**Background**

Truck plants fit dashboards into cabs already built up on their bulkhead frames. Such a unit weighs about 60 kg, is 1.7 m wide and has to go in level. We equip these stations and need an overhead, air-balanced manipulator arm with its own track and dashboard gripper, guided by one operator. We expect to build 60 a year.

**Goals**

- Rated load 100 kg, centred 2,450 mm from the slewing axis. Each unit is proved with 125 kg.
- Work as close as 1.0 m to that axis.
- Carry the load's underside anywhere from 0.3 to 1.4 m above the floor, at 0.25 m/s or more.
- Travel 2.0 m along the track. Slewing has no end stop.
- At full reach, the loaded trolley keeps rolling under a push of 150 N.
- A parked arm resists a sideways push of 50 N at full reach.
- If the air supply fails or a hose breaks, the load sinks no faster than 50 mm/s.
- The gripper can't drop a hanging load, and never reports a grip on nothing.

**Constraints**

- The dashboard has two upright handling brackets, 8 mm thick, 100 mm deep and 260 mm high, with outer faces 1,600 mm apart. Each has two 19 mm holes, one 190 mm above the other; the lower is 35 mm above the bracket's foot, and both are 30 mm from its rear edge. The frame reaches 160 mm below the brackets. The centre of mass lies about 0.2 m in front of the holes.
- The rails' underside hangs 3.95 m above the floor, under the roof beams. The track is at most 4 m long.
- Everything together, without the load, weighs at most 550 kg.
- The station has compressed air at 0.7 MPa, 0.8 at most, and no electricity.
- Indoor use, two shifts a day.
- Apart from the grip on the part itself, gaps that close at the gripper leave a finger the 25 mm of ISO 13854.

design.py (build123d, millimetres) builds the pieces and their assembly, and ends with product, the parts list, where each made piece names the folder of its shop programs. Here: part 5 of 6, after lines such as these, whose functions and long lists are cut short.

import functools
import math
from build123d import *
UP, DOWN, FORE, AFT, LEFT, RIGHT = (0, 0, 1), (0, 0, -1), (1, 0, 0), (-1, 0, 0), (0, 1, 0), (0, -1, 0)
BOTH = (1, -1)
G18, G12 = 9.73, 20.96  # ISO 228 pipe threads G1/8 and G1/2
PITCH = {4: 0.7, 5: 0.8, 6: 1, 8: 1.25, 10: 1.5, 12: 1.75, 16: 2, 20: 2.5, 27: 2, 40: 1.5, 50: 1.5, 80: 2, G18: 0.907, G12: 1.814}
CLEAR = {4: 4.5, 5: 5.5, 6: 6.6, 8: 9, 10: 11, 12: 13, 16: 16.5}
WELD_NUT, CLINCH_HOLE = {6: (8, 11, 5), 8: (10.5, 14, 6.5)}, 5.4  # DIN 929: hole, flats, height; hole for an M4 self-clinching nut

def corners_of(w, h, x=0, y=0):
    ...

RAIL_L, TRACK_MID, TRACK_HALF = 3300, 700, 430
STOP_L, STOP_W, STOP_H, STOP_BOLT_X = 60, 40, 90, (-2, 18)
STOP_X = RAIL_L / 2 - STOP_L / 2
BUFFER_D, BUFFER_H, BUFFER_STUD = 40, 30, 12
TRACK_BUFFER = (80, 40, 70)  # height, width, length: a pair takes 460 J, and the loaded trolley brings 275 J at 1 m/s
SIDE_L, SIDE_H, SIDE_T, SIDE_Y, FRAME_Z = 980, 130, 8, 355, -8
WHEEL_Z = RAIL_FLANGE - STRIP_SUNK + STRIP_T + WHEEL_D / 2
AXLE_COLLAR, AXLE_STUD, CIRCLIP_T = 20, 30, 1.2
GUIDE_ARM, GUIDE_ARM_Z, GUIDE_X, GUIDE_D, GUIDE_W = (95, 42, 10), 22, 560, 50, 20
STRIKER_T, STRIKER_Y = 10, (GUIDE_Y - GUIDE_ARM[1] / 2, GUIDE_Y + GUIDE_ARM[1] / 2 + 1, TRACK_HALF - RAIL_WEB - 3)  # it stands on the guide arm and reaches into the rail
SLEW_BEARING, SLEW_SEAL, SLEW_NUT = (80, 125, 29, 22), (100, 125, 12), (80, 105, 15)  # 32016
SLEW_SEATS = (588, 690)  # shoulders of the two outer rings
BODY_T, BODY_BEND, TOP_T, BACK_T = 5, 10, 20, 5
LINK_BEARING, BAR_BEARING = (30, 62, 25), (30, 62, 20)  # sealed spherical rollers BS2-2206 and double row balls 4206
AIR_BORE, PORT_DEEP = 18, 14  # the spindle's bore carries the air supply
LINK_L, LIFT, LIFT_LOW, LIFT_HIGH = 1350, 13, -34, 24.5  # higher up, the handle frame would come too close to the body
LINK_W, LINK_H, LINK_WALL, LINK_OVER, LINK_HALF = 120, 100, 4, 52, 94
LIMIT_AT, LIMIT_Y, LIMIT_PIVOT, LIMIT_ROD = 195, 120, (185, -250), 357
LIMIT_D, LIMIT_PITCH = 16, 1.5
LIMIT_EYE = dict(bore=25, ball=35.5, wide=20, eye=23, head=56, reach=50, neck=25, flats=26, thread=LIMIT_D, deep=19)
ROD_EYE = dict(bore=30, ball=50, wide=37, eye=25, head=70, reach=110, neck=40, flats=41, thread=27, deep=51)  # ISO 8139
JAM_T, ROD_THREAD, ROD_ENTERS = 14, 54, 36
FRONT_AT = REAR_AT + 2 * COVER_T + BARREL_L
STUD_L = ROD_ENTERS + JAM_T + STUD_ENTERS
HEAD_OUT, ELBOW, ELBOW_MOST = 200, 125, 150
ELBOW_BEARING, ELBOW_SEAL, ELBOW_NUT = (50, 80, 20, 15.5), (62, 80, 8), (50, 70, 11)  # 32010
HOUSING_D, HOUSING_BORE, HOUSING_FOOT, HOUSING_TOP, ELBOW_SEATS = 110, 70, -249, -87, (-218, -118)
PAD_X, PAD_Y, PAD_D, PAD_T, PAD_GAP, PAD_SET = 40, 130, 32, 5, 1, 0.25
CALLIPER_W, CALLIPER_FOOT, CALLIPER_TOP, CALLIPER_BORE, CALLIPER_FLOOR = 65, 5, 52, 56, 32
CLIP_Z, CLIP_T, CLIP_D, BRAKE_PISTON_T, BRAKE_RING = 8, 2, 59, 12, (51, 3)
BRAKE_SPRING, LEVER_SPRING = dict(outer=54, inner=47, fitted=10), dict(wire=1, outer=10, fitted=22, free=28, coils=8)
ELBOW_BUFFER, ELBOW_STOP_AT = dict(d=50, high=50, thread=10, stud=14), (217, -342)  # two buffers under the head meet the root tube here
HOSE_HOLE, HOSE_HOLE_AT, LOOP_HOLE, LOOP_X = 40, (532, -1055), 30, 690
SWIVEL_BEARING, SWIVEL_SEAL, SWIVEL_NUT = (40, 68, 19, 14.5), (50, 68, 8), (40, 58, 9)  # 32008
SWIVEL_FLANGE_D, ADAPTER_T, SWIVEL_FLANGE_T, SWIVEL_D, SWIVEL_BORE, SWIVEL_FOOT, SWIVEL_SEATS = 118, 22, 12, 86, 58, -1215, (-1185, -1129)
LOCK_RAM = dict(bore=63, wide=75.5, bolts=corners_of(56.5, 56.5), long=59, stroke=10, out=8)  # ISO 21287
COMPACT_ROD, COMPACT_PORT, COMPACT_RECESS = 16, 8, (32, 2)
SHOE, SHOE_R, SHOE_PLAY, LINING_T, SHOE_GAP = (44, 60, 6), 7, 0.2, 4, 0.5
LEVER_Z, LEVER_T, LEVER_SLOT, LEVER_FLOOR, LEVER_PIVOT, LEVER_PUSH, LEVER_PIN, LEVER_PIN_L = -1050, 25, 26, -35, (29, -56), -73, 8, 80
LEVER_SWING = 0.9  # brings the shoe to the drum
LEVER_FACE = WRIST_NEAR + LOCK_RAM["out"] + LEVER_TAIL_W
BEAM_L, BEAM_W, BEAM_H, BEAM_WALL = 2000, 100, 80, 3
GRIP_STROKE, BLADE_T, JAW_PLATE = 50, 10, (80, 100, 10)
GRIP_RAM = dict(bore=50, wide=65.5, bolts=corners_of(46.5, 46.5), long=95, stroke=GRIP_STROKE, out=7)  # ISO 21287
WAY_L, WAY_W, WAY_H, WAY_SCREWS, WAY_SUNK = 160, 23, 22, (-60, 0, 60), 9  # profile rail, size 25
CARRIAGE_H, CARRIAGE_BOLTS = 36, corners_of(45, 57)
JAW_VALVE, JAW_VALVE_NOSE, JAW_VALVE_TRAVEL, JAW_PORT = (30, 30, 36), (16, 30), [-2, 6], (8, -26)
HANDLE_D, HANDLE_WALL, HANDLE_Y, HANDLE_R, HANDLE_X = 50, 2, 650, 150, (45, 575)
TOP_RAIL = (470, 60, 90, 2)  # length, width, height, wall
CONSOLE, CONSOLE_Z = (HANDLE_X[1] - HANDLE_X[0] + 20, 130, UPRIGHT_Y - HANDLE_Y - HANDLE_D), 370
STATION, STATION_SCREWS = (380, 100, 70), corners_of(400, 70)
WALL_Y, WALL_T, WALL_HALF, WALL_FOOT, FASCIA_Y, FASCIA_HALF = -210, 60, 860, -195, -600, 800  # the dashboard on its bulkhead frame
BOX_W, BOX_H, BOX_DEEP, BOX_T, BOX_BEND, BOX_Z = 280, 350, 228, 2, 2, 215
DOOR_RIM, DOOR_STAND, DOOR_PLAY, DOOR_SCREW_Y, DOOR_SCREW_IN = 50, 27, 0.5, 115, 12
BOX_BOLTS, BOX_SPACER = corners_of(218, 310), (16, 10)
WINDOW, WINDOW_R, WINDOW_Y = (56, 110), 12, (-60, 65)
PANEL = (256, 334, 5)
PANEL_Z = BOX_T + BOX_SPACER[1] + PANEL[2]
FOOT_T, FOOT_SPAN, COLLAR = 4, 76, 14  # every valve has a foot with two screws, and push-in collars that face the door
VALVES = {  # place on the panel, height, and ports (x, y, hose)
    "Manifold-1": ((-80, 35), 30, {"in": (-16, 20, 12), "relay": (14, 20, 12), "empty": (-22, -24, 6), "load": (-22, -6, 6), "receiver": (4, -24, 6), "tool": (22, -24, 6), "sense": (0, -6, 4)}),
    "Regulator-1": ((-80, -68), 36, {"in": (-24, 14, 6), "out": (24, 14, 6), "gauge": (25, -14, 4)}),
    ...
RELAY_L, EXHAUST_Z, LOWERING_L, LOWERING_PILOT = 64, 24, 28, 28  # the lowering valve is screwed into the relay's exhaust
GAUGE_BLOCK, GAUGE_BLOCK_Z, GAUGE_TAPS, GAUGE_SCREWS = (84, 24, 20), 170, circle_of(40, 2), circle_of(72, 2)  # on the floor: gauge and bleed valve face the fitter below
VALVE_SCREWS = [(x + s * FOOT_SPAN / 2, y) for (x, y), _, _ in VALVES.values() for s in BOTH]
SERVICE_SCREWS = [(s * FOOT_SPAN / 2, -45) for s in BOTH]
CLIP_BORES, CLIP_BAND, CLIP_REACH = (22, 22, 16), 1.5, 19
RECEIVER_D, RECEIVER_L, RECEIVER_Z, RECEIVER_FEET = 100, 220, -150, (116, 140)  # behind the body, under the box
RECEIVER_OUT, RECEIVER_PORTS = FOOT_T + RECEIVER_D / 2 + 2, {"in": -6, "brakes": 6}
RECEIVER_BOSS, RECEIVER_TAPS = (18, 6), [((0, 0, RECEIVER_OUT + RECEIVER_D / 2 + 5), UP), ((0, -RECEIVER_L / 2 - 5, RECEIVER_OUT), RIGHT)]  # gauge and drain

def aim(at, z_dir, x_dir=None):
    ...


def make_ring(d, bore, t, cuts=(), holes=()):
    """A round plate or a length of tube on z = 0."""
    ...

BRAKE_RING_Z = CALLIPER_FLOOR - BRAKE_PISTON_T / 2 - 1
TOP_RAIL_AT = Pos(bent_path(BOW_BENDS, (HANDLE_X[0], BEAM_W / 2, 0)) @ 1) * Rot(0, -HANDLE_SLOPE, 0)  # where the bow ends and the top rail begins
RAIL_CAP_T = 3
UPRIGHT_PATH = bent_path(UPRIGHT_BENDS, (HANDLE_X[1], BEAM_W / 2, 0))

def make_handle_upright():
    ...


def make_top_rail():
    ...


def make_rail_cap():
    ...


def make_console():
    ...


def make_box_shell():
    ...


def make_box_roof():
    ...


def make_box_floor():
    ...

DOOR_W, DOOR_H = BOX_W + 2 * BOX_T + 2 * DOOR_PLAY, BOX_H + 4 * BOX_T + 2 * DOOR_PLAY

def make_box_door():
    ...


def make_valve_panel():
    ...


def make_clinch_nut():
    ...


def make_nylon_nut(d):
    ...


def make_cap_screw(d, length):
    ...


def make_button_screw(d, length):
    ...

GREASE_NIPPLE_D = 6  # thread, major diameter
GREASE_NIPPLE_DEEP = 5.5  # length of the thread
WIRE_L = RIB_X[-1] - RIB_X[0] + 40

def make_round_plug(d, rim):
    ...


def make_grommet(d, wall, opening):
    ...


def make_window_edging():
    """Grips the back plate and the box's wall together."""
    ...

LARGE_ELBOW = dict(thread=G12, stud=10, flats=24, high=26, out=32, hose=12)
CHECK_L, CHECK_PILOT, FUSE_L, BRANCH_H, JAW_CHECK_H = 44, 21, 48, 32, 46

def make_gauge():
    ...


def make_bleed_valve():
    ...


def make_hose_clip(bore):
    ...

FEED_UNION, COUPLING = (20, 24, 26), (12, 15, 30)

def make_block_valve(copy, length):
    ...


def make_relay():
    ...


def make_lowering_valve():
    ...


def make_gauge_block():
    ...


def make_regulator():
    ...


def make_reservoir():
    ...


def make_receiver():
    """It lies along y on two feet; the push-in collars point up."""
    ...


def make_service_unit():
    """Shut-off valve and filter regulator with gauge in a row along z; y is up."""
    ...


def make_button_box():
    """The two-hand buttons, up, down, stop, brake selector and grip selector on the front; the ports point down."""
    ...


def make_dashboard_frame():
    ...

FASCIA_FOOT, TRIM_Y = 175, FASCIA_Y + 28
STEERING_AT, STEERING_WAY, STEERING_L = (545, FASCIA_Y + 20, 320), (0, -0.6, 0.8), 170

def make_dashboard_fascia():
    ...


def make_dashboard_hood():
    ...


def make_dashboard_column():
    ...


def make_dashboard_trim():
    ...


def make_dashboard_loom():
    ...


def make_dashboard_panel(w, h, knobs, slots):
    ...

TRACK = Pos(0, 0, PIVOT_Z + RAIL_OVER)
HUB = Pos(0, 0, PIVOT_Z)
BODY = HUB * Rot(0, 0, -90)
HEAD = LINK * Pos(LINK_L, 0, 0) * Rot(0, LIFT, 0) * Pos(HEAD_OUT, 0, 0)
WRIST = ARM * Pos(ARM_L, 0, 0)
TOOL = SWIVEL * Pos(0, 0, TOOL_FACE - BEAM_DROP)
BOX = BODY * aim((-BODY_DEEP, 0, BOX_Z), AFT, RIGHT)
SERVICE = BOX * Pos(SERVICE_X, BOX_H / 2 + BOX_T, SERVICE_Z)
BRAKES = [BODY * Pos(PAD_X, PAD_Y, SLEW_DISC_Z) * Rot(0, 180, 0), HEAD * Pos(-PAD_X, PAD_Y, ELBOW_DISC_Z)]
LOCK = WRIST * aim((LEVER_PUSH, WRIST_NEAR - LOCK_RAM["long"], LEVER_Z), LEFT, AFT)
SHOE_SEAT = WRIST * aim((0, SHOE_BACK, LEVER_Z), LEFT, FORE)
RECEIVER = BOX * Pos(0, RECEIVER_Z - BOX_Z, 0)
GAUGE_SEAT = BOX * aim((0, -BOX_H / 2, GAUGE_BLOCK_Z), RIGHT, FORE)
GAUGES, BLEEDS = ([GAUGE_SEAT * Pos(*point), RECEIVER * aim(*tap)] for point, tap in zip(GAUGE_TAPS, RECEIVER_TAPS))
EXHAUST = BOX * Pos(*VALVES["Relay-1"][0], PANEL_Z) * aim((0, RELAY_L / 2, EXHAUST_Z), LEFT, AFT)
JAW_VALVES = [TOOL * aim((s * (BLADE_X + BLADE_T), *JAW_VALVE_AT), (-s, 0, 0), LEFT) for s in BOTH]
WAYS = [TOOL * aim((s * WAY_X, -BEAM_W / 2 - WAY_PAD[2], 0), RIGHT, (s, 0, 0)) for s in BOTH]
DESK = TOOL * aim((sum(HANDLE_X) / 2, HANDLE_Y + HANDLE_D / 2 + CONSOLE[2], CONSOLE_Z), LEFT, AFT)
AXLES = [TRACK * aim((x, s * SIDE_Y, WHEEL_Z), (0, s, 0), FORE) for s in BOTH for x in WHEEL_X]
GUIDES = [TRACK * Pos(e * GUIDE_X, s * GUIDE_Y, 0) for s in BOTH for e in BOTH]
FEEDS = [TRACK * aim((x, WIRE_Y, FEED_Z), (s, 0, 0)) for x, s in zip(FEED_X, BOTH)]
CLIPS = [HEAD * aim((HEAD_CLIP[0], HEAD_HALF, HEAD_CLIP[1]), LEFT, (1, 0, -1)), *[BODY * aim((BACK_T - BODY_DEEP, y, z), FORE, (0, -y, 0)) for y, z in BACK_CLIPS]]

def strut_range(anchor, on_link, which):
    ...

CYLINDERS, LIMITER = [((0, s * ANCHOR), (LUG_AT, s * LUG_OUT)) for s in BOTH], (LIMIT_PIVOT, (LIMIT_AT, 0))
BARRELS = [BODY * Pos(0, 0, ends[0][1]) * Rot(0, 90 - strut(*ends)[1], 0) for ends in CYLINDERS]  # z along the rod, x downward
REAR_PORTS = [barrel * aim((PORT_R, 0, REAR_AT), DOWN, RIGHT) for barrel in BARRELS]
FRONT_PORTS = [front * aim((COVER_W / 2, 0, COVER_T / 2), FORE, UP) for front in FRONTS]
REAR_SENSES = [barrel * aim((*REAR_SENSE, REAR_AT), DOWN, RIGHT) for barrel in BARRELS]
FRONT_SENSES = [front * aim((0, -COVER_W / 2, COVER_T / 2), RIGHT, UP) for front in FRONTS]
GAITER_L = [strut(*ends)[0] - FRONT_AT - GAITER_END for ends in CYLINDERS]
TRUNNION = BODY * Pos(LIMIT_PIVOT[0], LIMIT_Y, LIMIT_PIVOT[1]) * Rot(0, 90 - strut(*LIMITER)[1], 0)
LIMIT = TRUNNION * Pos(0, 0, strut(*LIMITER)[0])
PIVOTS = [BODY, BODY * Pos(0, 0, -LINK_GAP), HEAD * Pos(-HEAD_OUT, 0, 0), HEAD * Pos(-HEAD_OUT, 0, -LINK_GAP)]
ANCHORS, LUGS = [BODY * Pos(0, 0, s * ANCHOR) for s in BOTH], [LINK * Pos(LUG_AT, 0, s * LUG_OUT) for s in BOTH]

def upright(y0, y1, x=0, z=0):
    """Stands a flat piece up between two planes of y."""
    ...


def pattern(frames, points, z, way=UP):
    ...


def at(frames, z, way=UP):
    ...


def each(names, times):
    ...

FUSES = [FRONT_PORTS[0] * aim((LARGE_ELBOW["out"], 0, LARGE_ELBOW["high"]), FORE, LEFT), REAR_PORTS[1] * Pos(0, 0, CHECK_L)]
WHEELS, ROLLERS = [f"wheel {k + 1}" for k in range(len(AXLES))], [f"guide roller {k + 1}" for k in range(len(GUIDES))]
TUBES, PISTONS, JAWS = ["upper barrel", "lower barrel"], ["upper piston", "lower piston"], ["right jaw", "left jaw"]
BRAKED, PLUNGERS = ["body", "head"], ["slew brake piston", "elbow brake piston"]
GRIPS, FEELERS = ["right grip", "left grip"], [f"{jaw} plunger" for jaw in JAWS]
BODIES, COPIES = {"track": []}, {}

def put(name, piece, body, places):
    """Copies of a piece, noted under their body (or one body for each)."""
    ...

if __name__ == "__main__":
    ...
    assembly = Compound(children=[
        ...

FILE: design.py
        *put("Handle upright", make_handle_upright(), "tool", [TOOL * Pos(HANDLE_X[1], BEAM_W / 2, 0)]),  # Handle upright
        *put("Upright plug", make_round_plug(HANDLE_D - 2 * HANDLE_WALL, HANDLE_D), "tool", [TOOL * aim(UPRIGHT_PATH @ 1, UPRIGHT_PATH % 1)]),  # Upright plug
        *put("Top rail", make_top_rail(), "tool", [TOOL * TOP_RAIL_AT * Pos(RAIL_CAP_T + TOP_RAIL[0] / 2, 0, 0)]),  # Top rail
        *put("Rail cap", make_rail_cap(), "tool", [TOOL * TOP_RAIL_AT * aim((x, 0, 0), FORE, LEFT) for x in (0, RAIL_CAP_T + TOP_RAIL[0])]),  # Rail cap
        *put("Console", make_console(), "tool", at([DESK], -CONSOLE[2])),  # Console
        *put("Button box", make_button_box(), "tool", [DESK]),  # Button box
        *put("Button box screw", make_cap_screw(5, 10), "tool", pattern([DESK], STATION_SCREWS, FOOT_T)),  # Button box screw

        *put("Box shell", make_box_shell(), "body", [BOX * upright(0, BOX_H / 2)]),  # Box shell
        *put("Box roof", make_box_roof(), "body", [BOX * aim((0, BOX_H / 2, 0), LEFT, FORE)]),  # Box roof
        *put("Box floor", make_box_floor(), "body", [BOX * aim((0, -BOX_H / 2 - BOX_T, 0), LEFT, FORE)]),  # Box floor
        *put("Box door", make_box_door(), "body", at([BOX], BOX_DEEP + DOOR_STAND, DOWN)),  # Box door
        *put("Door screw", make_button_screw(4, 8), "body", [BOX * aim((s * DOOR_W / 2, k * DOOR_SCREW_Y, BOX_DEEP - DOOR_SCREW_IN), (s, 0, 0)) for s in BOTH for k in BOTH]),  # Door screw
        *put("Door washer", make_ring(12, CLEAR[4], DOOR_PLAY), "body", [BOX * aim((s * BOX_W / 2, k * DOOR_SCREW_Y, BOX_DEEP - DOOR_SCREW_IN), (s, 0, 0)) for s in BOTH for k in BOTH]),  # Door washer
        *put("Door nut", make_clinch_nut(), "body", [BOX * aim((s * (BOX_W / 2 - BOX_T), k * DOOR_SCREW_Y, BOX_DEEP - DOOR_SCREW_IN), (-s, 0, 0)) for s in BOTH for k in BOTH]),  # Door nut
        *put("Window edging", make_window_edging(), "body", pattern([BOX], [(0, y) for y in WINDOW_Y], -BACK_T)),  # Window edging
        *put("Panel spacer", make_ring(BOX_SPACER[0], 8.4, BOX_SPACER[1]), "body", pattern([BOX], BOX_BOLTS, BOX_T)),  # Panel spacer
        *put("Valve panel", make_valve_panel(), "body", at([BOX], PANEL_Z - PANEL[2])),  # Valve panel
        *put("Box bolt", make_cap_screw(8, 30), "body", pattern([BOX], BOX_BOLTS, PANEL_Z)),  # Box bolt
        *put("Manifold", make_block_valve("Manifold-1", 70), "body", pattern([BOX], [VALVES["Manifold-1"][0]], PANEL_Z)),  # Manifold
        *put("Regulator", make_regulator(), "body", pattern([BOX], [VALVES[f"Regulator-{k}"][0] for k in (1, 2)], PANEL_Z)),  # Regulator
        *put("Selector", make_block_valve("Selector-1", 34), "body", pattern([BOX], [VALVES["Selector-1"][0]], PANEL_Z)),  # Selector
        *put("Reservoir", make_reservoir(), "body", pattern([BOX], [VALVES["Reservoir-1"][0]], PANEL_Z)),  # Reservoir
        *put("Relay", make_relay(), "body", pattern([BOX], [VALVES["Relay-1"][0]], PANEL_Z)),  # Relay
        *put("Brake valve", make_block_valve("Brake valve-1", 38), "body", pattern([BOX], [VALVES["Brake valve-1"][0]], PANEL_Z)),  # Brake valve
        *put("Safety valve", make_block_valve("Safety valve-1", 42), "body", pattern([BOX], [VALVES["Safety valve-1"][0]], PANEL_Z)),  # Safety valve
        *put("Release valve", make_block_valve("Release valve-1", 34), "body", pattern([BOX], [VALVES["Release valve-1"][0]], PANEL_Z)),  # Release valve
        *put("Logic block", make_block_valve("Logic block-1", 40), "body", pattern([BOX], [VALVES["Logic block-1"][0]], PANEL_Z)),  # Logic block
        *put("Lowering valve", make_lowering_valve(), "body", [EXHAUST]),  # Lowering valve
        *put("Gauge block", make_gauge_block(), "body", [GAUGE_SEAT]),  # Gauge block
        *put("Gauge block screw", make_cap_screw(5, 10), "body", pattern([GAUGE_SEAT], GAUGE_SCREWS, BOX_T)),  # Gauge block screw
        *put("Gauge", make_gauge(), "body", GAUGES),  # Gauge
        *put("Bleed valve", make_bleed_valve(), "body", BLEEDS),  # Bleed valve
        *put("Valve screw", make_cap_screw(5, 10), "body", pattern([BOX], VALVE_SCREWS, PANEL_Z + FOOT_T)),  # Valve screw
        *put("Receiver", make_receiver(), "body", [RECEIVER]),  # Receiver
        *put("Receiver screw", make_cap_screw(5, 10), "body", pattern([RECEIVER], corners_of(*RECEIVER_FEET), FOOT_T)),  # Receiver screw
        *put("Floor grommet", make_grommet(LOOP_HOLE, BOX_T, 24), "body", [BOX * aim((0, -BOX_H / 2 - BOX_T, RECEIVER_OUT), LEFT)]),  # Floor grommet
        *put("Hose clip", make_hose_clip(CLIP_BORES[0]), ["head", "body"], CLIPS[:2]),  # Hose clip
        *put("Small hose clip", make_hose_clip(CLIP_BORES[2]), "body", CLIPS[2:]),  # Small hose clip
        *put("Hose clip screw", make_button_screw(5, 8), ["head", "body", "body"], at(CLIPS, CLIP_BAND)),  # Hose clip screw
        *put("Service unit", make_service_unit(), "body", [SERVICE]),  # Service unit
        *put("Service unit nut", make_nylon_nut(5), "body", [SERVICE * aim((x, -BOX_T, z), RIGHT) for x, z in SERVICE_SCREWS]),  # Service unit nut
        *put("Service unit screw", make_cap_screw(5, 14), "body", [SERVICE * aim((x, FOOT_T, z), LEFT) for x, z in SERVICE_SCREWS]),  # Service unit screw

        *put("Dashboard frame", make_dashboard_frame(), "tool", [TOOL]),  # Dashboard frame
        *put("Dashboard fascia", make_dashboard_fascia(), "tool", [TOOL]),  # Dashboard fascia
        *put("Dashboard hood", make_dashboard_hood(), "tool", [TOOL]),  # Dashboard hood
        *put("Dashboard column", make_dashboard_column(), "tool", [TOOL]),  # Dashboard column
        *put("Dashboard hub", make_ring(100, 24, 35), "tool", [TOOL * aim(STEERING_AT, STEERING_WAY) * Pos(0, 0, STEERING_L)]),  # Dashboard hub
        *put("Dashboard loom", make_dashboard_loom(), "tool", [TOOL]),  # Dashboard loom
        *put("Dashboard trim", make_dashboard_trim(), "tool", [TOOL]),  # Dashboard trim
        *put("Dashboard vent", make_dashboard_panel(108, 40, [], [(y, 96, 5) for y in (-10, 0, 10)]), "tool", [TOOL * aim((x, TRIM_Y, 458), RIGHT, FORE) for x in (-203, -63)]),  # Dashboard vent
        *put("Dashboard radio", make_dashboard_panel(230, 100, [(-88, -28, 26), (88, -28, 26)], [(10, 110, 28), (38, 140, 5)]), "tool", [TOOL * aim((205, FASCIA_Y + 35, 472), RIGHT, FORE)]),  # Dashboard radio
        *put("Dashboard heater panel", make_dashboard_panel(200, 170, [(-68, 56, 44), (68, 56, 44), (0, -52, 58)], [(56, 50, 30), (2, 170, 22)]), "tool", [TOOL * aim((110, FASCIA_Y - 15, 290), RIGHT, FORE)]),  # Dashboard heater panel
    ])

    # ======== What each piece is

    S355, S235, CRMO, C45, AL = "structural steel S355", "mild steel S235", "alloy steel 42CrMo4", "steel C45", "aluminium 6061-T6"
    ORANGE, BLACK, PALE, ZINC = "#f0601e paint", "#2e2c2c paint", "#e9e9e4 paint", "zinc steel"

    def made(material, finish, *names):
        return {name: {"folder": name.lower().replace(" ", "_"), "material": material, "finish": finish} for name in names}

    def standard(what, *names):
        return {name: {"bought": what, "finish": ZINC} for name in names}

    def unit(what, material, finish, grams, *threads, **more):
        return {"bought": what, "material": material, "finish": finish, "grams": grams, **({"threads": list(threads)} if threads else {}), **more}

    def male(d, z0, z1, pitch=None):
        return {"male": True, "d": d, "pitch": pitch or PITCH[d], "from": [0, 0, z0], "to": [0, 0, z1]}

    def female(d, start, end, pitch=None):
        start, end = ([0, 0, p] if isinstance(p, (int, float)) else list(p) for p in (start, end))
        return {"male": False, "d": d, "pitch": pitch or PITCH[d], "from": start, "to": end}

    def bearing(what, parts):
        return {name: unit(what, "bearing steel 100Cr6", "ground steel", grams) for name, grams in parts.items()}

    def compact(name, action, grams, bore, wide, bolts, long, stroke, out):
        what = f"compact air cylinder ISO 21287, {bore} x {stroke}, {action}, 10 bar"
        ports = [female(G18, (0, -wide / 2, z), (0, 7.5 - wide / 2, z)) for z in (COMPACT_PORT, long - COMPACT_PORT)]
        return {f"{name} cylinder": unit(what, "aluminium", "aluminium", grams[0], *ports, *[female(8, (x, y, 0), (x, y, 16)) for x, y in bolts]),
                f"{name} rod": unit(what, "stainless steel", "stainless steel", grams[1], female(10, long + out, long + out - 16))}

    def rod_end(name, what, size, grams, pitch=None):
        return {f"{name} eye": unit(what, "steel", ZINC, grams, female(size["thread"], -size["reach"], size["deep"] - size["reach"], pitch)), f"{name} ball": unit(what, "bearing steel", "chrome", grams // 4)}

    GAITER = unit("rod gaiter 32 x 58, 49 to 340 long", "rubber", "black rubber", 90)
    DASHBOARD, ROLLER = "light truck dashboard on its bulkhead frame", "stud track roller 50 x 20, M12, polyamide tyre"
    SLEW_UNION, TOOL_UNION = "rotary air union G1/2, one passage, 10 bar", "flanged rotary air union 50 mm, six passages with push-in ports, 10 bar"
    JAW_SENSOR = "panel-mounted 3/2 air valve with sprung plunger, M16 x 1, 8 mm travel, 10 bar"

    pieces = {
        **made("aluminium 6063-T6", "aluminium", "Rail", "Barrel"),
        **made(AL, "aluminium", "End stop", "Rear cover", "Front cover", "Piston", "Stop tube", "Long stop tube", "Calliper", "Calliper jaw", "Brake piston"),
        **made(S235, ZINC, "Rib", "Hanger", "Gusset", "Wire arm", "Slot bar", "Tow arm", "Tow eye", "Hub cap", "Valve panel", "End washer", "Thrust ring", "Link spacer", "Anchor spacer"),
        **made(S355, ZINC, "Trolley side", "Cross member", "Bolt pad", "Guide arm", "Stiffener", "Striker", "Tow block", "Shoe plate", "Slew disc", "Elbow disc", "Adjuster", "Swivel adapter", "Swivel housing"),
        **made(C45, ZINC, "Axle", "Tie rod", "Trunnion", "Pad screw"),
        **made(C45, "blackened steel", "Head pin", "Lug pin", "Seal collar", "Brake drum"),
        **made(CRMO, "blackened steel", "Slew spindle", "Elbow spindle", "Grip pin", "Body pin", "Anchor pin"),
        **made(CRMO, ZINC, "Swivel spindle", "Wheel"),
        **made(C45, "chrome", "Piston rod"),
        **made(S235, "blackened steel", "Pin cap"),
        **made("stainless steel 304", "stainless steel", "Elbow hood", "Bulkhead"),
        **made("stainless spring steel 301", "stainless steel", "Running strip"),  # hard-rolled: a wheel presses it with 760 MPa
        **made("spring steel", "blackened steel", "Lever spring"),
        **made(S355, BLACK, "Trolley plate", "Post", "Post head", "Post foot"),
        **made(S355, ORANGE, "Slew hub", "Slew flange", "Top plate", "Left cheek", "Right cheek", "Back plate", "Front tie", "Pivot boss", "Jack block", "Outer fork plate", "Inner fork plate", "Fork end", "Body ear", "Keeper", "Brake lug",
               "Main link", "Link boss", "Saddle", "Lug", "Limiter stub", "Levelling bar", "Bar eye", "Bridge", "Head side", "Stop plate", "Stop wedge", "Head face", "Shelf", "Elbow housing",
               "Arm flange", "Arm hub", "Parking tail", "Root tube", "Knee cheek", "Knee back", "Knee throat", "Drop tube", "Near crank cheek", "Far crank cheek", "Crank floor", "Crank roof",
               "Tie bridge", "End plate", "Wrist block", "Brake lever", "Tool flange", "Column", "Beam", "Way pad", "Jaw plate", "Jaw arm", "Ram bracket", "Nest", "Nest arm"),
        **made(S235, ORANGE, "Handle bow", "Handle upright", "Top rail", "Rail cap", "Console"),
        **made("steel DC01", PALE, "Box shell", "Box roof", "Box floor", "Box door"),

        **standard("ISO4017 M10x25", "Hanger bolt"), **standard("ISO4017 M10x30", "Elbow bolt"), **standard("ISO4017 M10x40", "End stop bolt"), **standard("ISO4017 M10x50", "Jack screw"),
        **standard("ISO4017 M12x30", "Post bolt"), **standard("ISO4017 M12x35", "Slew flange bolt"), **standard("ISO4017 M12x50", "Plate bolt"),
        **standard("ISO4762 M5x10", "Button box screw", "Valve screw", "Receiver screw", "Gauge block screw"), **standard("ISO4762 M5x14", "Service unit screw"), **standard("ISO7040 M5", "Service unit nut"),
        **standard("ISO4762 M5x8", "Brake selector screw"), **standard("ISO4762 M5x12", "Tool union screw"), **standard("ISO4762 M6x16", "Hub cap screw"),
        **standard("ISO4762 M6x20", "Way screw", "Grab handle screw"), **standard("ISO4762 M6x70", "Lock screw"),
        **standard("ISO4762 M8x20", "Jaw screw", "Grip cylinder screw"), **standard("ISO4762 M8x25", "Adapter screw"), **standard("ISO4762 M8x35", "Adjuster screw"), **standard("ISO4762 M8x30", "Box bolt"), **standard("ISO4762 M8x90", "Calliper screw"),

        **standard("ISO4762 M10x45", "Grip rod screw"), **standard("ISO4762 M10x30", "Tool bolt"), **standard("ISO4762 M12x40", "Spindle bolt"),
        **standard("ISO7380 M4x8", "Door screw"), **standard("ISO7380 M5x8", "Hose clip screw"), **standard("ISO7380 M5x10", "Hood screw", "Tail screw"), **standard("ISO7380 M6x12", "Pin cap screw", "Slew disc screw"),
        **standard("ISO10642 M10x25", "Pin screw"),
        **standard("ISO4026 M6x10", "Tow arm screw"),
        **standard("ISO7040 M6", "Span wire nut", "Ear nut"), **standard("ISO4032 M10", "Jack nut"), **standard("ISO4035 M10", "Pad nut"), **standard("ISO7040 M16", "Axle nut"), **standard("ISO7040 M20", "Piston nut"),
        **standard("ISO7040 M12", "Guide nut", "Plate nut", "Tie rod nut", "Grip nut"), **standard("ISO4032 M16x1.5", "Limiter nut"), **standard("CLINCH M4", "Door nut"),
        "Limiter rod": unit(f"threaded rod M16 x 1.5 x {LIMIT_ROD}, class 8.8", "steel", ZINC, 490, male(LIMIT_D, 0, -LIMIT_ROD, LIMIT_PITCH)),
        "Lever pin": unit("hardened pull dowel ISO 8735, 8 m6 x 80", "steel", "ground steel", 30),
        **{name: unit(f"hexagon weld nut DIN 929 M{d}", S235, ORANGE, grams, female(d, 0, WELD_NUT[d][2])) for name, d, grams in (("Body weld nut", 8, 6), ("Crank weld nut", 6, 3))},
        "Swivel screw": {"bought": "ISO4762 M8x25", "finish": "blackened steel"}, "Keeper screw": {"bought": "ISO7380 M5x8", "finish": "blackened steel"},
        "Ear screw": {"bought": "ISO4762 M6x14", "finish": "blackened steel"},
        "Long pad nut": unit("long hexagon nut DIN 6334 M10 x 30", "steel", ZINC, 40, female(10, 0, 30)),
        "Cover ring": {"bought": "ORING 135x3"}, "Rod ring": {"bought": "ORING 16.8x2"}, "Brake ring": {"bought": "ORING 51x3"},

        **bearing("double row ball bearing 3204-2RS, 20 x 47 x 20.6", {"Wheel bearing inner": 50, "Wheel bearing outer": 110}),
        **bearing("double row ball bearing 4206-2RS, 30 x 62 x 20, 21 kN", {"Bar bearing inner": 90, "Bar bearing outer": 180}),
        **bearing("sealed spherical roller bearing BS2-2206-2RS, 30 x 62 x 25, 60 kN", {"Link bearing inner": 110, "Link bearing outer": 230}),
        **bearing("taper roller bearing 32016, 80 x 125 x 29", {"Slew bearing cup": 400, "Slew bearing cone": 870}),
        **bearing("taper roller bearing 32010, 50 x 80 x 20", {"Elbow bearing cup": 120, "Elbow bearing cone": 250}),
        **bearing("taper roller bearing 32008, 40 x 68 x 19", {"Swivel bearing cup": 89, "Swivel bearing cone": 181}),
        "Slew seal": unit("rotary shaft seal 100 x 125 x 12, NBR", "rubber", "black rubber", 110),
        "Elbow seal": unit("rotary shaft seal 62 x 80 x 8, NBR", "rubber", "black rubber", 36),
        "Swivel seal": unit("rotary shaft seal 50 x 68 x 8, NBR", "rubber", "black rubber", 28),
        "Slew nut": unit("ring nut KM16, M80 x 2", "steel", ZINC, 400, female(80, 0, SLEW_NUT[2])),
        "Elbow nut": unit("ring nut KM10, M50 x 1.5", "steel", ZINC, 150, female(50, 0, ELBOW_NUT[2])),
        "Swivel nut": unit("ring nut KM8, M40 x 1.5", "steel", ZINC, 85, female(40, 0, SWIVEL_NUT[2])),
        **{f"{name} tab washer": unit(f"tab washer DIN 5406 {size}", "steel", ZINC, grams) for name, size, grams in (("Slew", "MB16", 46), ("Elbow", "MB10", 16), ("Swivel", "MB8", 13))},
        "Grease nipple": unit("grease nipple M6, DIN 71412 A, straight", ZINC, ZINC, 3.1, male(GREASE_NIPPLE_D, -GREASE_NIPPLE_DEEP, 0)),
        "Drum key": unit("parallel key DIN6885 A 6 x 6 x 40, steel C45", C45, "bright steel", 11),
        "Drum circlip": unit("shaft circlip DIN 471 38 x 1.75, groove 36 x 1.85", "spring steel", "blackened steel", 5.6),
        "Axle circlip": unit("shaft circlip DIN 471 20 x 1.2, groove 19 x 1.3", "spring steel", "blackened steel", 1.3),
        "Brake circlip": unit("bore circlip DIN 472 56 x 2, groove 59 x 2.15", "spring steel", "blackened steel", 9, flexible=True),
        "Guide stud": unit(ROLLER, "steel", ZINC, 110, male(12, GUIDE_ARM_Z + 6, GUIDE_ARM_Z + 27)), "Guide roller": unit(ROLLER, "PA6", "black plastic", 60),
        "Track buffer": unit("cellular polyurethane buffer 80 x 40 x 70, stud M10, 230 J", "rubber", "black rubber", 190, male(10, 0, -BUFFER_STUD)),
        "Sector buffer": unit("rubber buffer 40 x 30, stud M8", "rubber", "#7a2418 plastic", 65, male(8, 0, -BUFFER_STUD)),
        "Elbow buffer": unit("cellular polyurethane buffer 50 x 50, stud M10, 150 J", "rubber", "black rubber", 110, male(10, 0, -ELBOW_BUFFER["stud"])),
        "Span wire": unit("wire rope 4 mm with swaged M6 ends", "steel", ZINC, 200, male(6, 0, 30), male(6, WIRE_L - 30, WIRE_L)),
        "Feed union": unit("push-in bulkhead union, 12 mm tube, 10 bar", "brass", "nickel", 60, male(20, 0, -22, 1)),
        "Feed union nut": unit("lock nut M20 x 1", "brass", "nickel", 8, female(20, 0, 5, 1)),
        "Spiral hose": unit("spiral air hose 12 x 8, 6 m, 10 bar", "TPU", "#3a78b8 plastic", 450, tube=12),
        "Coupling": unit("push-in bulkhead union, 6 mm tube, 10 bar", "brass", "nickel", 25, male(12, 0, -26, 1)),
        "Coupling nut": unit("lock nut M12 x 1", "brass", "nickel", 3, female(12, 0, 4, 1)),
        "Slew union": unit(SLEW_UNION, "aluminium", "aluminium", 260), "Slew union rotor": unit(SLEW_UNION, "steel", "stainless steel", 190, male(G12, 0, -12)),
        "Tool union": unit(TOOL_UNION, "steel", "stainless steel", 330), "Tool union rotor": unit(TOOL_UNION, "aluminium", "aluminium", 200),
        **rod_end("Cylinder", "female rod end ISO 8139 M27 x 2, bore 30, 80 kN", ROD_EYE, 900),
        **rod_end("Limiter", "female rod end M16 x 1.5, bore 25, 72 kN", LIMIT_EYE, 320, LIMIT_PITCH),
        "Tail stud": unit(f"stud M27 x 2 x {STUD_L}, class 8.8", "steel", ZINC, 320, male(27, 0, -STUD_L)),
        "Jam nut": unit("thin nut M27 x 2", "steel", ZINC, 95, female(27, 0, JAM_T)),
        "Rod bush": unit("wrapped PTFE bush 32 x 36 x 30", "bronze", "bronze", 50),
        "Rod seal": unit("pneumatic rod lip seal 32 x 42 x 7, polyurethane", "rubber", "black rubber", 4),
        "Piston seal": unit("low-friction double lip piston seal 140 x 125, polyurethane", "rubber", "black rubber", 20),
        "Cylinder bumper": unit("polyurethane spring 80 x 32 x 63, 90 Shore A", "rubber", "#e8e2c8 plastic", 320),
        "Guide band": unit("PTFE guide tape 12 x 2.5, cut for bore 140", "PTFE", "brown plastic", 27),
        "Upper gaiter": GAITER, "Lower gaiter": GAITER,
        "Upper check valve": unit("piloted check valve G1/2, banjo, 10 bar", "brass", "nickel", 190, male(G12, 0, -10),
                                  female(G12, *[(LARGE_ELBOW["out"] - deep, 0, LARGE_ELBOW["high"]) for deep in (0, PORT_DEEP)])),
        "Lower check valve": unit("piloted check valve G1/2, straight, 10 bar", "brass", "nickel", 190, male(G12, 0, -10), female(G12, CHECK_L, CHECK_L - PORT_DEEP)),
        "Air fuse": unit("hose-break valve G1/2, 12 mm tube, shuts at 9 l/s of free air toward the tube, 16 bar", "aluminium", "aluminium", 60, male(G12, 0, -10)),
        "Sense elbow": unit("all-brass push-in angle fitting G1/8, 4 mm tube, with 0.6 mm orifice, 16 bar", "brass", "nickel", 11, male(G18, 0, -6)),
        "Sense fitting": unit("push-in stud G1/8, 4 mm tube, with 0.6 mm orifice, 16 bar", "brass", "nickel", 10, male(G18, 0, -6)),
        "Port plug": unit("blanking plug G1/8 with seal, 16 bar", "brass", "nickel", 7, male(G18, 0, -6)),
        "Gauge": unit("pressure gauge 40, back entry G1/8, 10 bar", "ABS", "black plastic", 55, male(G18, 0, -6)),
        "Bleed valve": unit("push-button bleed and drain valve G1/8, spring-shut, 16 bar", "brass", "nickel", 26, male(G18, 0, -6)),
        "Supply elbow": unit("all-brass push-in angle fitting G1/2, 12 mm tube, 16 bar", "brass", "nickel", 60, male(G12, 0, -10)),
        "Brake elbow": unit("all-brass push-in angle fitting G1/8, 6 mm tube, 16 bar", "brass", "nickel", 12, male(G18, 0, -6)),
        "Lock fitting": unit("push-in stud G1/8, 6 mm tube, 10 bar", "brass", "nickel", 9, male(G18, 0, -6)),
        "Hose clip": unit("P-clip 22, rubber lined", "steel", ZINC, 11), "Small hose clip": unit("P-clip 16, rubber lined", "steel", ZINC, 8),
        "Grip elbow": unit("flow control elbow G1/8, 6 mm tube with 4 mm branch, swivelling, 10 bar", "brass", "nickel", 22, male(G18, 0, -6)),
        "Jaw check valve": unit("piloted check valve with flow control and manual release, G1/8, 6 mm tube, 4 mm pilot, 10 bar", "brass", "nickel", 36, male(G18, 0, -6)),
        "Breather": unit("sintered silencer G1/2", "bronze", "bronze", 35, male(G12, 0, -10)),
        "Lock breather": unit("sintered silencer G1/8", "bronze", "bronze", 7, male(G18, 0, -6)),
        "Brake spring": unit("crest-to-crest wave spring 54 x 47, free length 16, 8 N/mm", "spring steel", "stainless steel", 9),
        "Brake pad": unit("friction lining disc 32 x 5", "phenolic", "#5a2a28 plastic", 8),
        "Brake shoe": unit("friction lining 44 x 60, ground for a 76 mm drum", "phenolic", "#5a2a28 plastic", 32),
        "Grommet": unit("open grommet 16 x 25, 6 mm wall", "rubber", "black rubber", 6),
        "Crank grommet": unit("open grommet 35 x 40, 4 mm wall", "rubber", "black rubber", 6), "Loop grommet": unit("open grommet 24 x 30, 4 mm wall", "rubber", "black rubber", 5),
        "Corner grommet": unit("open grommet 12 x 16, 4 mm wall", "rubber", "black rubber", 2), "Floor grommet": unit("open grommet 24 x 30, 2 mm wall", "rubber", "black rubber", 4),
        "Window edging": unit("rubber edge trim for 7 mm, 310 long", "rubber", "black rubber", 8),
        "Hub plug": unit("round tube plug 74", "TPE", "black plastic", 18),
        "Lock cap": unit("blanking cap 32", "TPE", "black plastic", 4),
        "Column plug": unit("round tube plug 66", "TPE", "black plastic", 15),
        "Upright plug": unit("round tube plug 46", "TPE", "#f0601e plastic", 8),
        "Hand hole plug": unit("hole plug 50", "TPE", "#f0601e plastic", 9),
        "Beam plug": unit("tube plug 100 x 80", "LDPE", "black plastic", 35),
        "Grab handle": unit("bridge handle, 117 mm centres", "PA6", "black plastic", 50),
        "Way": unit("profile rail and carriage 25, flanged, 160 long, 26.5 kN", "bearing steel", "ground steel", 510),
        "Carriage": unit("profile rail and carriage 25, flanged, 160 long, 26.5 kN", "bearing steel", "ground steel", 590, *[female(8, (x, y, CARRIAGE_H), (x, y, CARRIAGE_H - 14)) for x, y in CARRIAGE_BOLTS]),
        "Grip pad": unit("polyurethane spring 50 x 18 x 40, 80 Shore A", "rubber", "#e8e2c8 plastic", 80),
        "Rest pad": unit("polyurethane strip 40 x 10, 250 long, 80 Shore A", "rubber", "#e8e2c8 plastic", 120),
        "Grip rod spacer": unit("spacer sleeve 20 x 10.5 x 20", "steel", ZINC, 36),
        "Jaw valve": unit(JAW_SENSOR, "aluminium", "aluminium", 95, male(JAW_VALVE_NOSE[0], 0, JAW_VALVE_NOSE[1], 1)), "Jaw plunger": unit(JAW_SENSOR, "stainless steel", "stainless steel", 27),
        "Jaw valve nut": unit("lock nut M16 x 1", "brass", "nickel", 4, female(JAW_VALVE_NOSE[0], 0, 4, 1)),
        **compact("Lock", "single-acting with spring return", (640, 170), **LOCK_RAM), **compact("Grip", "double-acting", (695, 130), **GRIP_RAM),
        "Limiter spacer": unit("spacer ring 30 x 25.2 x 3", "steel", ZINC, 5),
        "Door washer": unit("self-adhesive nylon washer 12 x 4.5 x 0.5", "PA6", "white plastic", 0.06),
        "Panel spacer": unit("spacer sleeve 16 x 8.4 x 10", "steel", ZINC, 11),
        "Service unit": unit("air service unit G1/2: shut-off valve, filter regulator with gauge, 10 bar", "aluminium", "aluminium", 1100),
        "Manifold": unit("push-in air manifold, 7 ports, 10 bar", "aluminium", "aluminium", 300),
        "Regulator": unit("precision air regulator, 0 to 0.7 MPa, relieving, with push-in ports", "aluminium", "dark grey paint", 300),
        "Selector": unit("3/2 selector valve with two air pilots, one dominant, bistable, 10 bar", "aluminium", "aluminium", 150),
        "Reservoir": unit("air reservoir 0.25 l with 1.4 mm inlet and 1 mm trim orifices, 16 bar", "aluminium", "#2858a8 paint", 260),
        "Relay": unit("piloted 1:1 air relay G1/2 with spring-shut blocking valve, 10 bar", "aluminium", "aluminium", 600, female(G12, *[(0, RELAY_L / 2 - deep, EXHAUST_Z) for deep in (0, PORT_DEEP)])),
        "Lowering valve": unit("air-piloted 2/2 exhaust valve G1/2, normally shut, with 2 mm bypass and silencer, 10 bar", "aluminium", "aluminium", 70, male(G12, 0, -10)),
        "Release valve": unit("3/2 differential pressure valve, open below its reference plus 0.02 MPa, 10 bar", "aluminium", "aluminium", 160),
        "Logic block": unit("pneumatic logic elements on a sub-base: three AND, one OR, one NOT, one 2 s on-delay, 10 bar", "aluminium", "aluminium", 260),
        "Gauge block": unit("air distributor block, two G1/8 and three 4 mm push-in ports, 16 bar", "aluminium", "aluminium", 105,
                            *[female(d, (x, y, 0), (x, y, -10)) for points, d in ((GAUGE_TAPS, G18), (GAUGE_SCREWS, 5)) for x, y in points]),
        "Brake valve": unit("air-piloted 3/2 valve, normally open, three outlets, 10 bar", "aluminium", "aluminium", 160),
        "Safety valve": unit("3/2 differential pressure valve with quick exhaust, spring-vented below its reference plus 0.05 MPa, four outlets, 10 bar", "aluminium", "aluminium", 190),
        "Receiver": unit("air receiver 1.5 l with feet and inlet check valve, 16 bar", "aluminium", "#2858a8 paint", 850, *[female(G18, place, Vector(place) - Vector(out) * 8) for place, out in RECEIVER_TAPS]),
        "Brake selector": unit("3/2 push-pull hand valve with detent, 10 bar", "aluminium", "aluminium", 110),
        "Button box": unit("pneumatic control station: two-hand grip and release, up with needle, down, brake selector, latching stop, logic elements, bistable 5/2 grip valve, 10 bar", "aluminium", PALE, 2600),
        "Dashboard frame": unit(DASHBOARD, "steel", "#161616 paint", 34000, prop=True),
        "Dashboard fascia": unit(DASHBOARD, "PP", "#5c5e60 plastic", 16000, prop=True),
        "Dashboard hood": unit(DASHBOARD, "PP", "#1c1c1e plastic", 2000, prop=True),
        "Dashboard column": unit(DASHBOARD, "steel", "#161616 paint", 6000, prop=True),
        "Dashboard hub": unit(DASHBOARD, "POM", "white plastic", 200, prop=True),
        "Dashboard loom": unit(DASHBOARD, "PVC", "#d898a8 plastic", 500, prop=True),
        "Dashboard trim": unit(DASHBOARD, "ABS", "#b8bab8 plastic", 500, prop=True),
        "Dashboard vent": unit(DASHBOARD, "ABS", "#1c1c1e plastic", 30, prop=True),
        "Dashboard radio": unit(DASHBOARD, "ABS", "#3e484c plastic", 1500, prop=True),
        "Dashboard heater panel": unit(DASHBOARD, "ABS", "#1c1c1e plastic", 500, prop=True),
    }

    # ======== Joins

    def some(name, *numbers):
        """Copies of a piece: all of them, or those with these numbers."""
        return [f"{name}-{k}" for k in numbers] if numbers else COPIES[name]

    def onto(base, how, *groups):
        return [[copy, base, how] for group in groups for copy in group]

    def pairs(first, second, how):
        return [[a, b, how] for a, b in zip(first, second, strict=True)]

    # Welds are MAG fillets and butts, except the control box's TIG corner seams and the projection-welded nuts.
    # Every screw in a tapped hole has medium thread lock; only the threads that a pivot or a piston could work loose are listed
    joins = [
        *pairs(some("Pin screw"), each(some("Body pin") + some("Head pin") + some("Lug pin"), 2) + some("Limiter stub"), "glue"), *pairs(some("Grip rod screw"), some("Grip rod"), "glue"),
        *pairs(some("Running strip"), each(some("Rail"), 2), "glue"),
        *pairs(some("Hanger"), each(some("Rib"), 2), "weld"),
        *pairs(some("Gusset") + some("Wire arm"), some("Hanger", 2, 3, 4, 6, 1, 5), "weld"),
        *pairs(some("Cross member") * 2 + some("Guide arm") + some("Tow block"), each(some("Trolley side"), 2) * 2 + some("Trolley side"), "weld"),
        *pairs(some("Stiffener") + some("Striker"), each(some("Trolley side"), 2) * 2, "weld"), *pairs(some("Stiffener"), some("Cross member") * 2, "weld"),
        *pairs(some("Striker") * 2, some("Stiffener") + some("Guide arm"), "weld"),
        *pairs(some("Wheel bearing outer"), some("Wheel"), "press"), *pairs(some("Axle circlip"), some("Axle"), "snap"),
        *pairs(some("Bolt pad"), each(some("Cross member"), 3), "weld"), ["Tow eye-1", "Tow arm-1", "weld"], ["Grommet-1", "Cross member-1", "snap"],
        *onto("Post-1", "weld", some("Post head"), some("Post foot")),
        ["Slew flange-1", "Slew hub-1", "weld"],
        *onto("Slew hub-1", "press", some("Slew bearing cup"), some("Slew seal")), *onto("Slew spindle-1", "press", some("Slew bearing cone", 1)),
        *onto("Top plate-1", "weld", ["Left cheek-1", "Right cheek-1", "Back plate-1", "Front tie-1", "Brake lug-1"]),
        *onto("Left cheek-1", "weld", some("Pivot boss", 1, 3, 5), some("Jack block", 1, 3), ["Back plate-1", "Front tie-1", "Outer fork plate-1", "Inner fork plate-1"]),
        *onto("Right cheek-1", "weld", some("Pivot boss", 2, 4, 6), some("Jack block", 2, 4), ["Back plate-1", "Front tie-1", "Body ear-1"]),
        *onto("Fork end-1", "weld", ["Outer fork plate-1", "Inner fork plate-1"]),
        *onto("Main link-1", "weld", some("Link boss"), some("Saddle"), some("Limiter stub")),
        *pairs(some("Lug"), each(some("Saddle"), 2), "weld"),
        *pairs(some("Bar eye") + some("Bridge") * 2, some("Levelling bar") * 3, "weld"),
        *pairs(some("Link bearing outer") + some("Bar bearing outer"), each(some("Link boss"), 2) + some("Bar eye"), "press"),
        *onto("Left cheek-1", "weld", some("Body weld nut", 1, 5, 6)), *onto("Right cheek-1", "weld", some("Body weld nut", 2, 3, 4)), *onto("Near crank cheek-1", "weld", some("Crank weld nut")),
        *pairs(some("Tail stud") + some("Tie rod"), some("Rear cover") + each(some("Rear cover"), 4), "glue"),  # thread-locked
        *pairs(some("Rod bush"), some("Front cover"), "press"), *pairs(some("Cylinder bumper"), some("Piston rod"), "press"),
        *onto("Head face-1", "weld", some("Head side"), some("Shelf"), ["Brake lug-2"]), *onto("Elbow housing-1", "weld", some("Shelf")),  # the lug is welded on the side away from the calliper
        *onto("Stop plate-1", "weld", some("Head side"), some("Stop wedge")),
        *onto("Elbow housing-1", "press", some("Elbow bearing cup"), some("Elbow seal")), *onto("Elbow spindle-1", "press", some("Elbow bearing cone", 1)),
        *pairs(some("Brake pad"), some("Brake piston") + some("Pad screw"), "glue"), ["Brake shoe-1", "Shoe plate-1", "glue"],  # linings are bonded
        *onto("Arm hub-1", "weld", ["Arm flange-1", "Parking tail-1", "Root tube-1"]),
        *[join for cheek in some("Knee cheek") for join in onto(cheek, "weld", ["Root tube-1", "Knee back-1", "Knee throat-1", "Drop tube-1"])],
        *[join for cheek in ("Near crank cheek-1", "Far crank cheek-1") for join in onto(cheek, "weld", ["Drop tube-1", "Crank floor-1", "Crank roof-1", "End plate-1"])],
        *onto("Drop tube-1", "weld", ["Knee back-1", "Knee throat-1", "Crank floor-1", "Crank roof-1"]),
        *onto("Root tube-1", "weld", ["Knee back-1", "Knee throat-1"]),  # the throat's ends form V seams with the tubes, welded from inside before the second cheek closes the knee
        *onto("End plate-1", "weld", ["Crank floor-1", "Crank roof-1", "Wrist block-1"]), ["Bulkhead-1", "Near crank cheek-1", "weld"],
        *pairs(some("Hand hole plug") + some("Hub plug"), [*some("Knee cheek"), "Far crank cheek-1", "Near crank cheek-1", "Arm hub-1"], "press"),
        ["Lever pin-1", "Wrist block-1", "press"], ["Lock cap-1", "Lock cylinder-1", "press"], ["Tie bridge-1", "Crank floor-1", "weld"], *onto("Beam-1", "weld", some("Tie bridge")[1:]),
        *onto("Swivel housing-1", "press", some("Swivel bearing cup"), some("Swivel seal", 1)), *onto("Swivel spindle-1", "press", some("Swivel bearing cone", 1)),
        ["Swivel seal-2", "Swivel adapter-1", "press"], ["Drum circlip-1", "Swivel spindle-1", "snap"],
        *onto("Beam-1", "weld", some("Way pad"), some("Ram bracket"), ["Column-1", "Handle bow-1", "Handle upright-1"]), ["Tool flange-1", "Column-1", "weld"],
        *onto("Beam-1", "weld", some("Nest arm")), *pairs(some("Nest"), some("Nest arm"), "weld"), *pairs(some("Rest pad"), some("Nest"), "glue"),
        *onto("Top rail-1", "weld", some("Rail cap"), ["Handle upright-1"]), *onto("Handle bow-1", "weld", ["Rail cap-1", "Console-1"]), ["Console-1", "Handle upright-1", "weld"],
        *onto("Beam-1", "press", some("Beam plug")), ["Upright plug-1", "Handle upright-1", "press"], ["Column plug-1", "Column-1", "press"],
        *pairs(some("Jaw arm"), some("Jaw plate"), "weld"), *pairs(some("Grip pad"), some("Grip pin"), "press"), *pairs(some("Grip pad"), each(some("Jaw arm"), 2), "glue"),
        *onto("Box shell-1", "weld", ["Box roof-1", "Box floor-1"]), *onto("Box shell-1", "press", some("Door nut")), *onto("Back plate-1", "snap", some("Window edging")),
        ["Crank grommet-1", "Near crank cheek-1", "snap"], ["Loop grommet-1", "Crank floor-1", "snap"], *onto("Box shell-1", "glue", some("Door washer")),
    ]

    # ======== Motion

    def spot(frame, x=0, y=0, z=0):
        return [round(v, 3) for v in (frame * Pos(x, y, z)).position]

    def way(frame, direction=UP):
        return [round(v, 6) for v in ((frame * Pos(direction)).position - frame.position).normalized()]

    def joint(name, kind, on, moves, frame, axis, span=None):
        return {"name": name, "type": kind, "on": on, "moves": moves, "at": spot(frame), "axis": way(frame, axis), **({"range": span} if span else {})}

    def ends(name, span, low, high):
        return [{"joint": name, "at": value, "between": pair} for value, pair in zip(span, (low, high))]

    TRAVEL = [TRACK_MID + s * (STOP_X - STOP_L / 2 - TRACK_BUFFER[2] - SIDE_L / 2 - STRIKER_T) for s in (-1, 1)]
    LIFTS, FOLDS = [LIFT_LOW - LIFT, LIFT_HIGH - LIFT], [-ELBOW_MOST - ELBOW, ELBOW_MOST - ELBOW]
    LOCK_TRAVEL = round(math.radians(LEVER_SWING) * (LEVER_PIVOT[0] - LEVER_PUSH - COMPACT_ROD / 2), 2)

    joints = [
        joint("travel", "slide", "track", "trolley", TRACK * Pos(0, 0, WHEEL_Z), FORE, TRAVEL),
        joint("slew", "hinge", "trolley", "body", HUB * Pos(0, 0, sum(SLEW_SEATS) / 2), UP),
        {**joint("lift", "hinge", "body", "main link", BODY, RIGHT, LIFTS), "holds_by": "load"},  # it floats on the air in the two cylinders
        joint("head pivot", "hinge", "main link", "head", PIVOTS[2], LEFT, LIFTS),
        joint("elbow", "hinge", "head", "forearm", HEAD * Pos(0, 0, sum(ELBOW_SEATS) / 2), UP, FOLDS),
        joint("swivel", "hinge", "forearm", "tool", WRIST * Pos(0, 0, sum(SWIVEL_SEATS) / 2), UP),
        *[joint(name, "slide", "tool", jaw, frame * Pos(0, 0, WAY_H), FORE, [0, GRIP_STROKE]) for name, jaw, frame in zip(GRIPS, JAWS, WAYS)],
        joint("levelling pivot", "hinge", "body", "levelling link", PIVOTS[1], RIGHT, LIFTS),
        *[joint(f"{tube} pivot", "hinge", "body", tube, frame, RIGHT, strut_range(*line, 1)) for tube, frame, line in zip(TUBES, ANCHORS, CYLINDERS)],  # the eyes are ball joints that work as hinges
        *[joint(f"{piston} stroke", "slide", tube, piston, frame * Pos(0, 0, FRONT_AT), UP, strut_range(*line, 0)) for tube, piston, frame, line in zip(TUBES, PISTONS, BARRELS, CYLINDERS)],
        joint("trunnion pivot", "hinge", "body", "trunnion", TRUNNION, RIGHT, strut_range(*LIMITER, 1)),
        joint("limiter stroke", "slide", "trunnion", "limiter rod", TRUNNION, UP, strut_range(*LIMITER, 0)),
        *[joint(name, "slide", on, piston, frame * Pos(0, 0, BRAKE_RING_Z), DOWN, [0, PAD_GAP]) for name, on, piston, frame in zip(("slew brake", "elbow brake"), BRAKED, PLUNGERS, BRAKES)],
        joint("swivel brake", "slide", "forearm", "lock rod", LOCK * Pos(0, 0, LOCK_RAM["long"] - COMPACT_PORT), UP, [0, LOCK_TRAVEL]),  # the rest of the 10 mm stroke takes up wear
        joint("brake lever", "hinge", "forearm", "brake lever", WRIST * Pos(*LEVER_PIVOT, LEVER_Z), DOWN, [0, LEVER_SWING]),
        joint("brake shoe", "slide", "forearm", "brake shoe", SHOE_SEAT * Pos(0, 0, SHOE[2]), UP, [0, SHOE_GAP]),  # released, it lies unloaded in its pocket, as a disc brake's pad does
        *[{**joint(feeler, "slide", jaw, feeler, frame, UP, JAW_VALVE_TRAVEL), "after": {grip: GRIP_STROKE}}  # the bracket holds it in until the jaw opens
          for grip, jaw, feeler, frame in zip(GRIPS, JAWS, FEELERS, JAW_VALVES)],
        *[joint(wheel, "hinge", "trolley", wheel, Pos(spot(axle, z=AXLE_COLLAR)), LEFT) for wheel, axle in zip(WHEELS, AXLES)],
        *[joint(roller, "hinge", "trolley", roller, guide, UP) for roller, guide in zip(ROLLERS, GUIDES)],
    ]
    loops = [
        {"between": ["levelling link", "head"], "at": spot(PIVOTS[3], y=LINK_HALF - BAR_BEARING[2] / 2), "axis": way(BODY, LEFT)},
        *[{"between": [piston, "main link"], "at": spot(lug), "axis": way(BODY, LEFT)} for piston, lug in zip(PISTONS, LUGS)],
        {"between": ["limiter rod", "main link"], "at": spot(LIMIT), "axis": way(BODY, LEFT)},
    ]
    stops = [
        *ends("travel", TRAVEL, ["Striker-2", "Track buffer-2"], ["Striker-1", "Track buffer-1"]),
        *ends("lift", LIFTS, ["Cylinder bumper-1", "Front cover-1"], ["Cylinder bumper-2", "Front cover-2"]),
        *ends("elbow", FOLDS, ["Root tube-1", "Elbow buffer-2"], ["Root tube-1", "Elbow buffer-1"]),
        *[stop for k, name in enumerate(GRIPS, 1) for stop in ends(name, [0, GRIP_STROKE], *[[f"Grip rod-{k}", f"Grip cylinder-{k}"]] * 2)],
        *ends("slew brake", [0, PAD_GAP], ["Brake piston-1", "Calliper-1"], ["Brake pad-1", "Slew disc-1"]),
        *ends("elbow brake", [0, PAD_GAP], ["Brake piston-2", "Calliper-2"], ["Brake pad-2", "Elbow disc-1"]),
        {"joint": "swivel brake", "at": 0, "between": ["Lock rod-1", "Lock cylinder-1"]},
        *ends("brake shoe", [0, SHOE_GAP], ["Shoe plate-1", "Brake lever-1"], ["Brake shoe-1", "Brake drum-1"]),
        *[stop for k, feeler in enumerate(FEELERS, 1) for stop in ends(feeler, JAW_VALVE_TRAVEL, *[[f"Jaw plunger-{k}", f"Jaw valve-{k}"]] * 2)],
    ]
    springs = [
        {"copy": "Spiral hose-1", "from": ["track", spot(FEEDS[0], z=FEED_UNION[2])], "to": ["trolley", spot(FEEDS[1], z=FEED_UNION[2])]},
        *[{"copy": copy, "from": [on, spot(frame, z=CLIP_Z + CLIP_T)], "to": [piston, spot(frame, z=CALLIPER_FLOOR - BRAKE_PISTON_T)]} for copy, on, piston, frame in zip(some("Brake spring"), BRAKED, PLUNGERS, BRAKES)],
        {"copy": "Lever spring-1", "from": ["forearm", spot(WRIST, LEVER_PUSH, LEVER_FACE + LEVER_SPRING["fitted"], LEVER_Z)], "to": ["brake lever", spot(WRIST, LEVER_PUSH, LEVER_FACE, LEVER_Z)]},
        *[{"copy": copy, "from": [tube, spot(frame, z=FRONT_AT)], "to": [piston, spot(frame, z=FRONT_AT + long)]}
          for copy, tube, piston, frame, long in zip(("Upper gaiter-1", "Lower gaiter-1"), TUBES, PISTONS, BARRELS, GAITER_L)],
    ]
    # Forces are net of seal friction and return springs: rated at 0.7 MPa, peak at 0.8 MPa.
    # The two cylinders share the lift: the lower pushes and the upper pulls, on levers of 250 mm x cos(lift), 5.1 kN m against 3.7 of arm and load.
    # With linings of friction 0.4 the slew and elbow parking brakes hold 155 and 165 N m; the swivel's lever puts 6.5 kN (2.5 MPa) on its shoe, which holds 100 N m.
    # Travel, slew, elbow and swivel have no drive: the operator pushes the floating load.
    drives = [
        {"joint": "upper piston stroke", "by": ["Barrel-1", "Piston-1"], "rated": 10050, "peak": 11500, "speed": 60},
        {"joint": "lower piston stroke", "by": ["Barrel-2", "Piston-2"], "rated": 10550, "peak": 12100, "speed": 60},
        *[{"joint": name, "by": [f"Grip cylinder-{k}", f"Grip rod-{k}"], "rated": 1150, "peak": 1320, "speed": 50} for k, name in enumerate(GRIPS, 1)],
        *[{"joint": name, "by": [f"Calliper-{k}", f"Brake piston-{k}"], "rated": 1600, "peak": 1840, "speed": 10} for k, name in ((1, "slew brake"), (2, "elbow brake"))],
        {"joint": "swivel brake", "by": ["Lock cylinder-1", "Lock rod-1"], "rated": 2000, "peak": 2310, "speed": 10},
    ]

    # ======== Order of assembly
    # Each weldment is welded, machined and coated before its bearings and fittings go in; its steps are listed in one run

    def fit(copies, frame=None, direction=UP, travel=80):
        copies = [copies] if isinstance(copies, str) else copies
        return {"put": copies, **({"from": way(frame, direction), "travel": travel} if frame is not None else {})}

    def from_both_sides(frame, *lists, travel=80):
        """Copies that alternate between the frame's left and right."""
        return [fit([copy for copies in lists for copy in copies[k::2]], frame, side, travel) for k, side in enumerate((LEFT, RIGHT))]

    def group(name, steps, frame=None, direction=UP, travel=300):
        return [{"group": name, "steps": steps}, fit(f"@{name}", frame, direction, travel)]

    def steer(copies, frame, *moves):
        return {"put": copies, "path": [[round(Vector(move).length * v, 3) for v in way(frame, move)] for move in moves]}

    def sideways(name, frame, points, rise, out):
        """Bolts under or over a flange: each comes in from the side, then along its hole."""
        return [steer([copy], frame, (0, 0, rise), Vector(x, y).normalized() * out) for copy, (x, y) in zip(some(name), points, strict=True)]

    def taper(name, k, frame):
        return fit([f"{name} bearing cup-{k}", f"{name} bearing cone-{k}"], frame, (DOWN, UP)[k - 1], 120)

    def rib_steps(k, far, near):
        return group(f"rib {k}", [fit(f"Rib-{k}"), *from_both_sides(TRACK, some("Hanger", 2 * k - 1, 2 * k)), *from_both_sides(TRACK, [far, near])], TRACK, UP, 400)

    def cylinder_steps(k):
        frame, rods = BARRELS[k - 1], range(4 * k - 3, 4 * k + 1)
        return group(f"cylinder {k}", [
            fit(f"Rear cover-{k}"), fit(f"Cover ring-{k}", frame), fit(f"Barrel-{k}", frame),
            *group(f"piston {k}", [fit(f"Piston rod-{k}"), fit(f"Rod ring-{k}", frame, DOWN), fit(f"Piston-{k}", frame, DOWN), {**fit(f"Guide band-{k}"), "in_place": "wound"},
                                   fit(f"Piston seal-{k}", frame, DOWN), fit(f"Piston nut-{k}", frame, DOWN), fit(("Stop tube-1", "Long stop tube-1")[k - 1], frame, UP, 600), fit(f"Cylinder bumper-{k}", frame, UP, 600)], frame, UP, 600),
            *group(f"gland {k}", [fit(f"Front cover-{k}"), fit(f"Rod bush-{k}", frame, DOWN), fit(f"Rod seal-{k}", frame), fit(f"Cover ring-{k + 2}", frame, DOWN)], frame, UP, 500),
            fit(some("Tie rod", *rods), frame, UP, 700), fit(some("Tie rod nut", *rods), frame),
            fit(("Breather-1", "Lower check valve-1")[k - 1], REAR_PORTS[k - 1]), fit(("Upper check valve-1", "Breather-2")[k - 1], FRONT_PORTS[k - 1]), fit(f"Air fuse-{k}", FUSES[k - 1]),
            fit(("Port plug-1", "Sense fitting-1")[k - 1], REAR_SENSES[k - 1]), fit(("Sense elbow-1", "Port plug-2")[k - 1], FRONT_SENSES[k - 1]),
            fit(f"Tail stud-{k}", frame, DOWN), fit(f"Jam nut-{k}", frame, DOWN), fit([f"Cylinder eye-{k}", f"Cylinder ball-{k}"], frame, DOWN),
            fit(("Upper gaiter-1", "Lower gaiter-1")[k - 1], frame, UP, 400), fit(f"Jam nut-{k + 2}", frame), fit([f"Cylinder eye-{k + 2}", f"Cylinder ball-{k + 2}"], frame),
        ])[:1]

    def brake_steps(k):
        frame = BRAKES[k - 1]
        return [*group(f"calliper {k}", [fit(f"Calliper-{k}"), *group(f"brake piston {k}", [fit(f"Brake piston-{k}"), fit(f"Brake ring-{k}", frame), fit(f"Brake pad-{k}", frame, DOWN)], frame, DOWN),
                                         fit(f"Brake spring-{k}", frame, DOWN), fit(f"Brake circlip-{k}", frame, DOWN), fit(f"Brake elbow-{k}", frame)], frame, LEFT),
                *group(f"calliper jaw {k}", [fit(f"Calliper jaw-{k}"), fit(f"Pad screw-{k}", frame), fit(f"Brake pad-{k + 2}", frame), fit(("Long pad nut-1", "Pad nut-1")[k - 1], frame, DOWN)], frame, LEFT),
                fit(some("Calliper screw", 2 * k - 1, 2 * k), frame, LEFT, 120)]
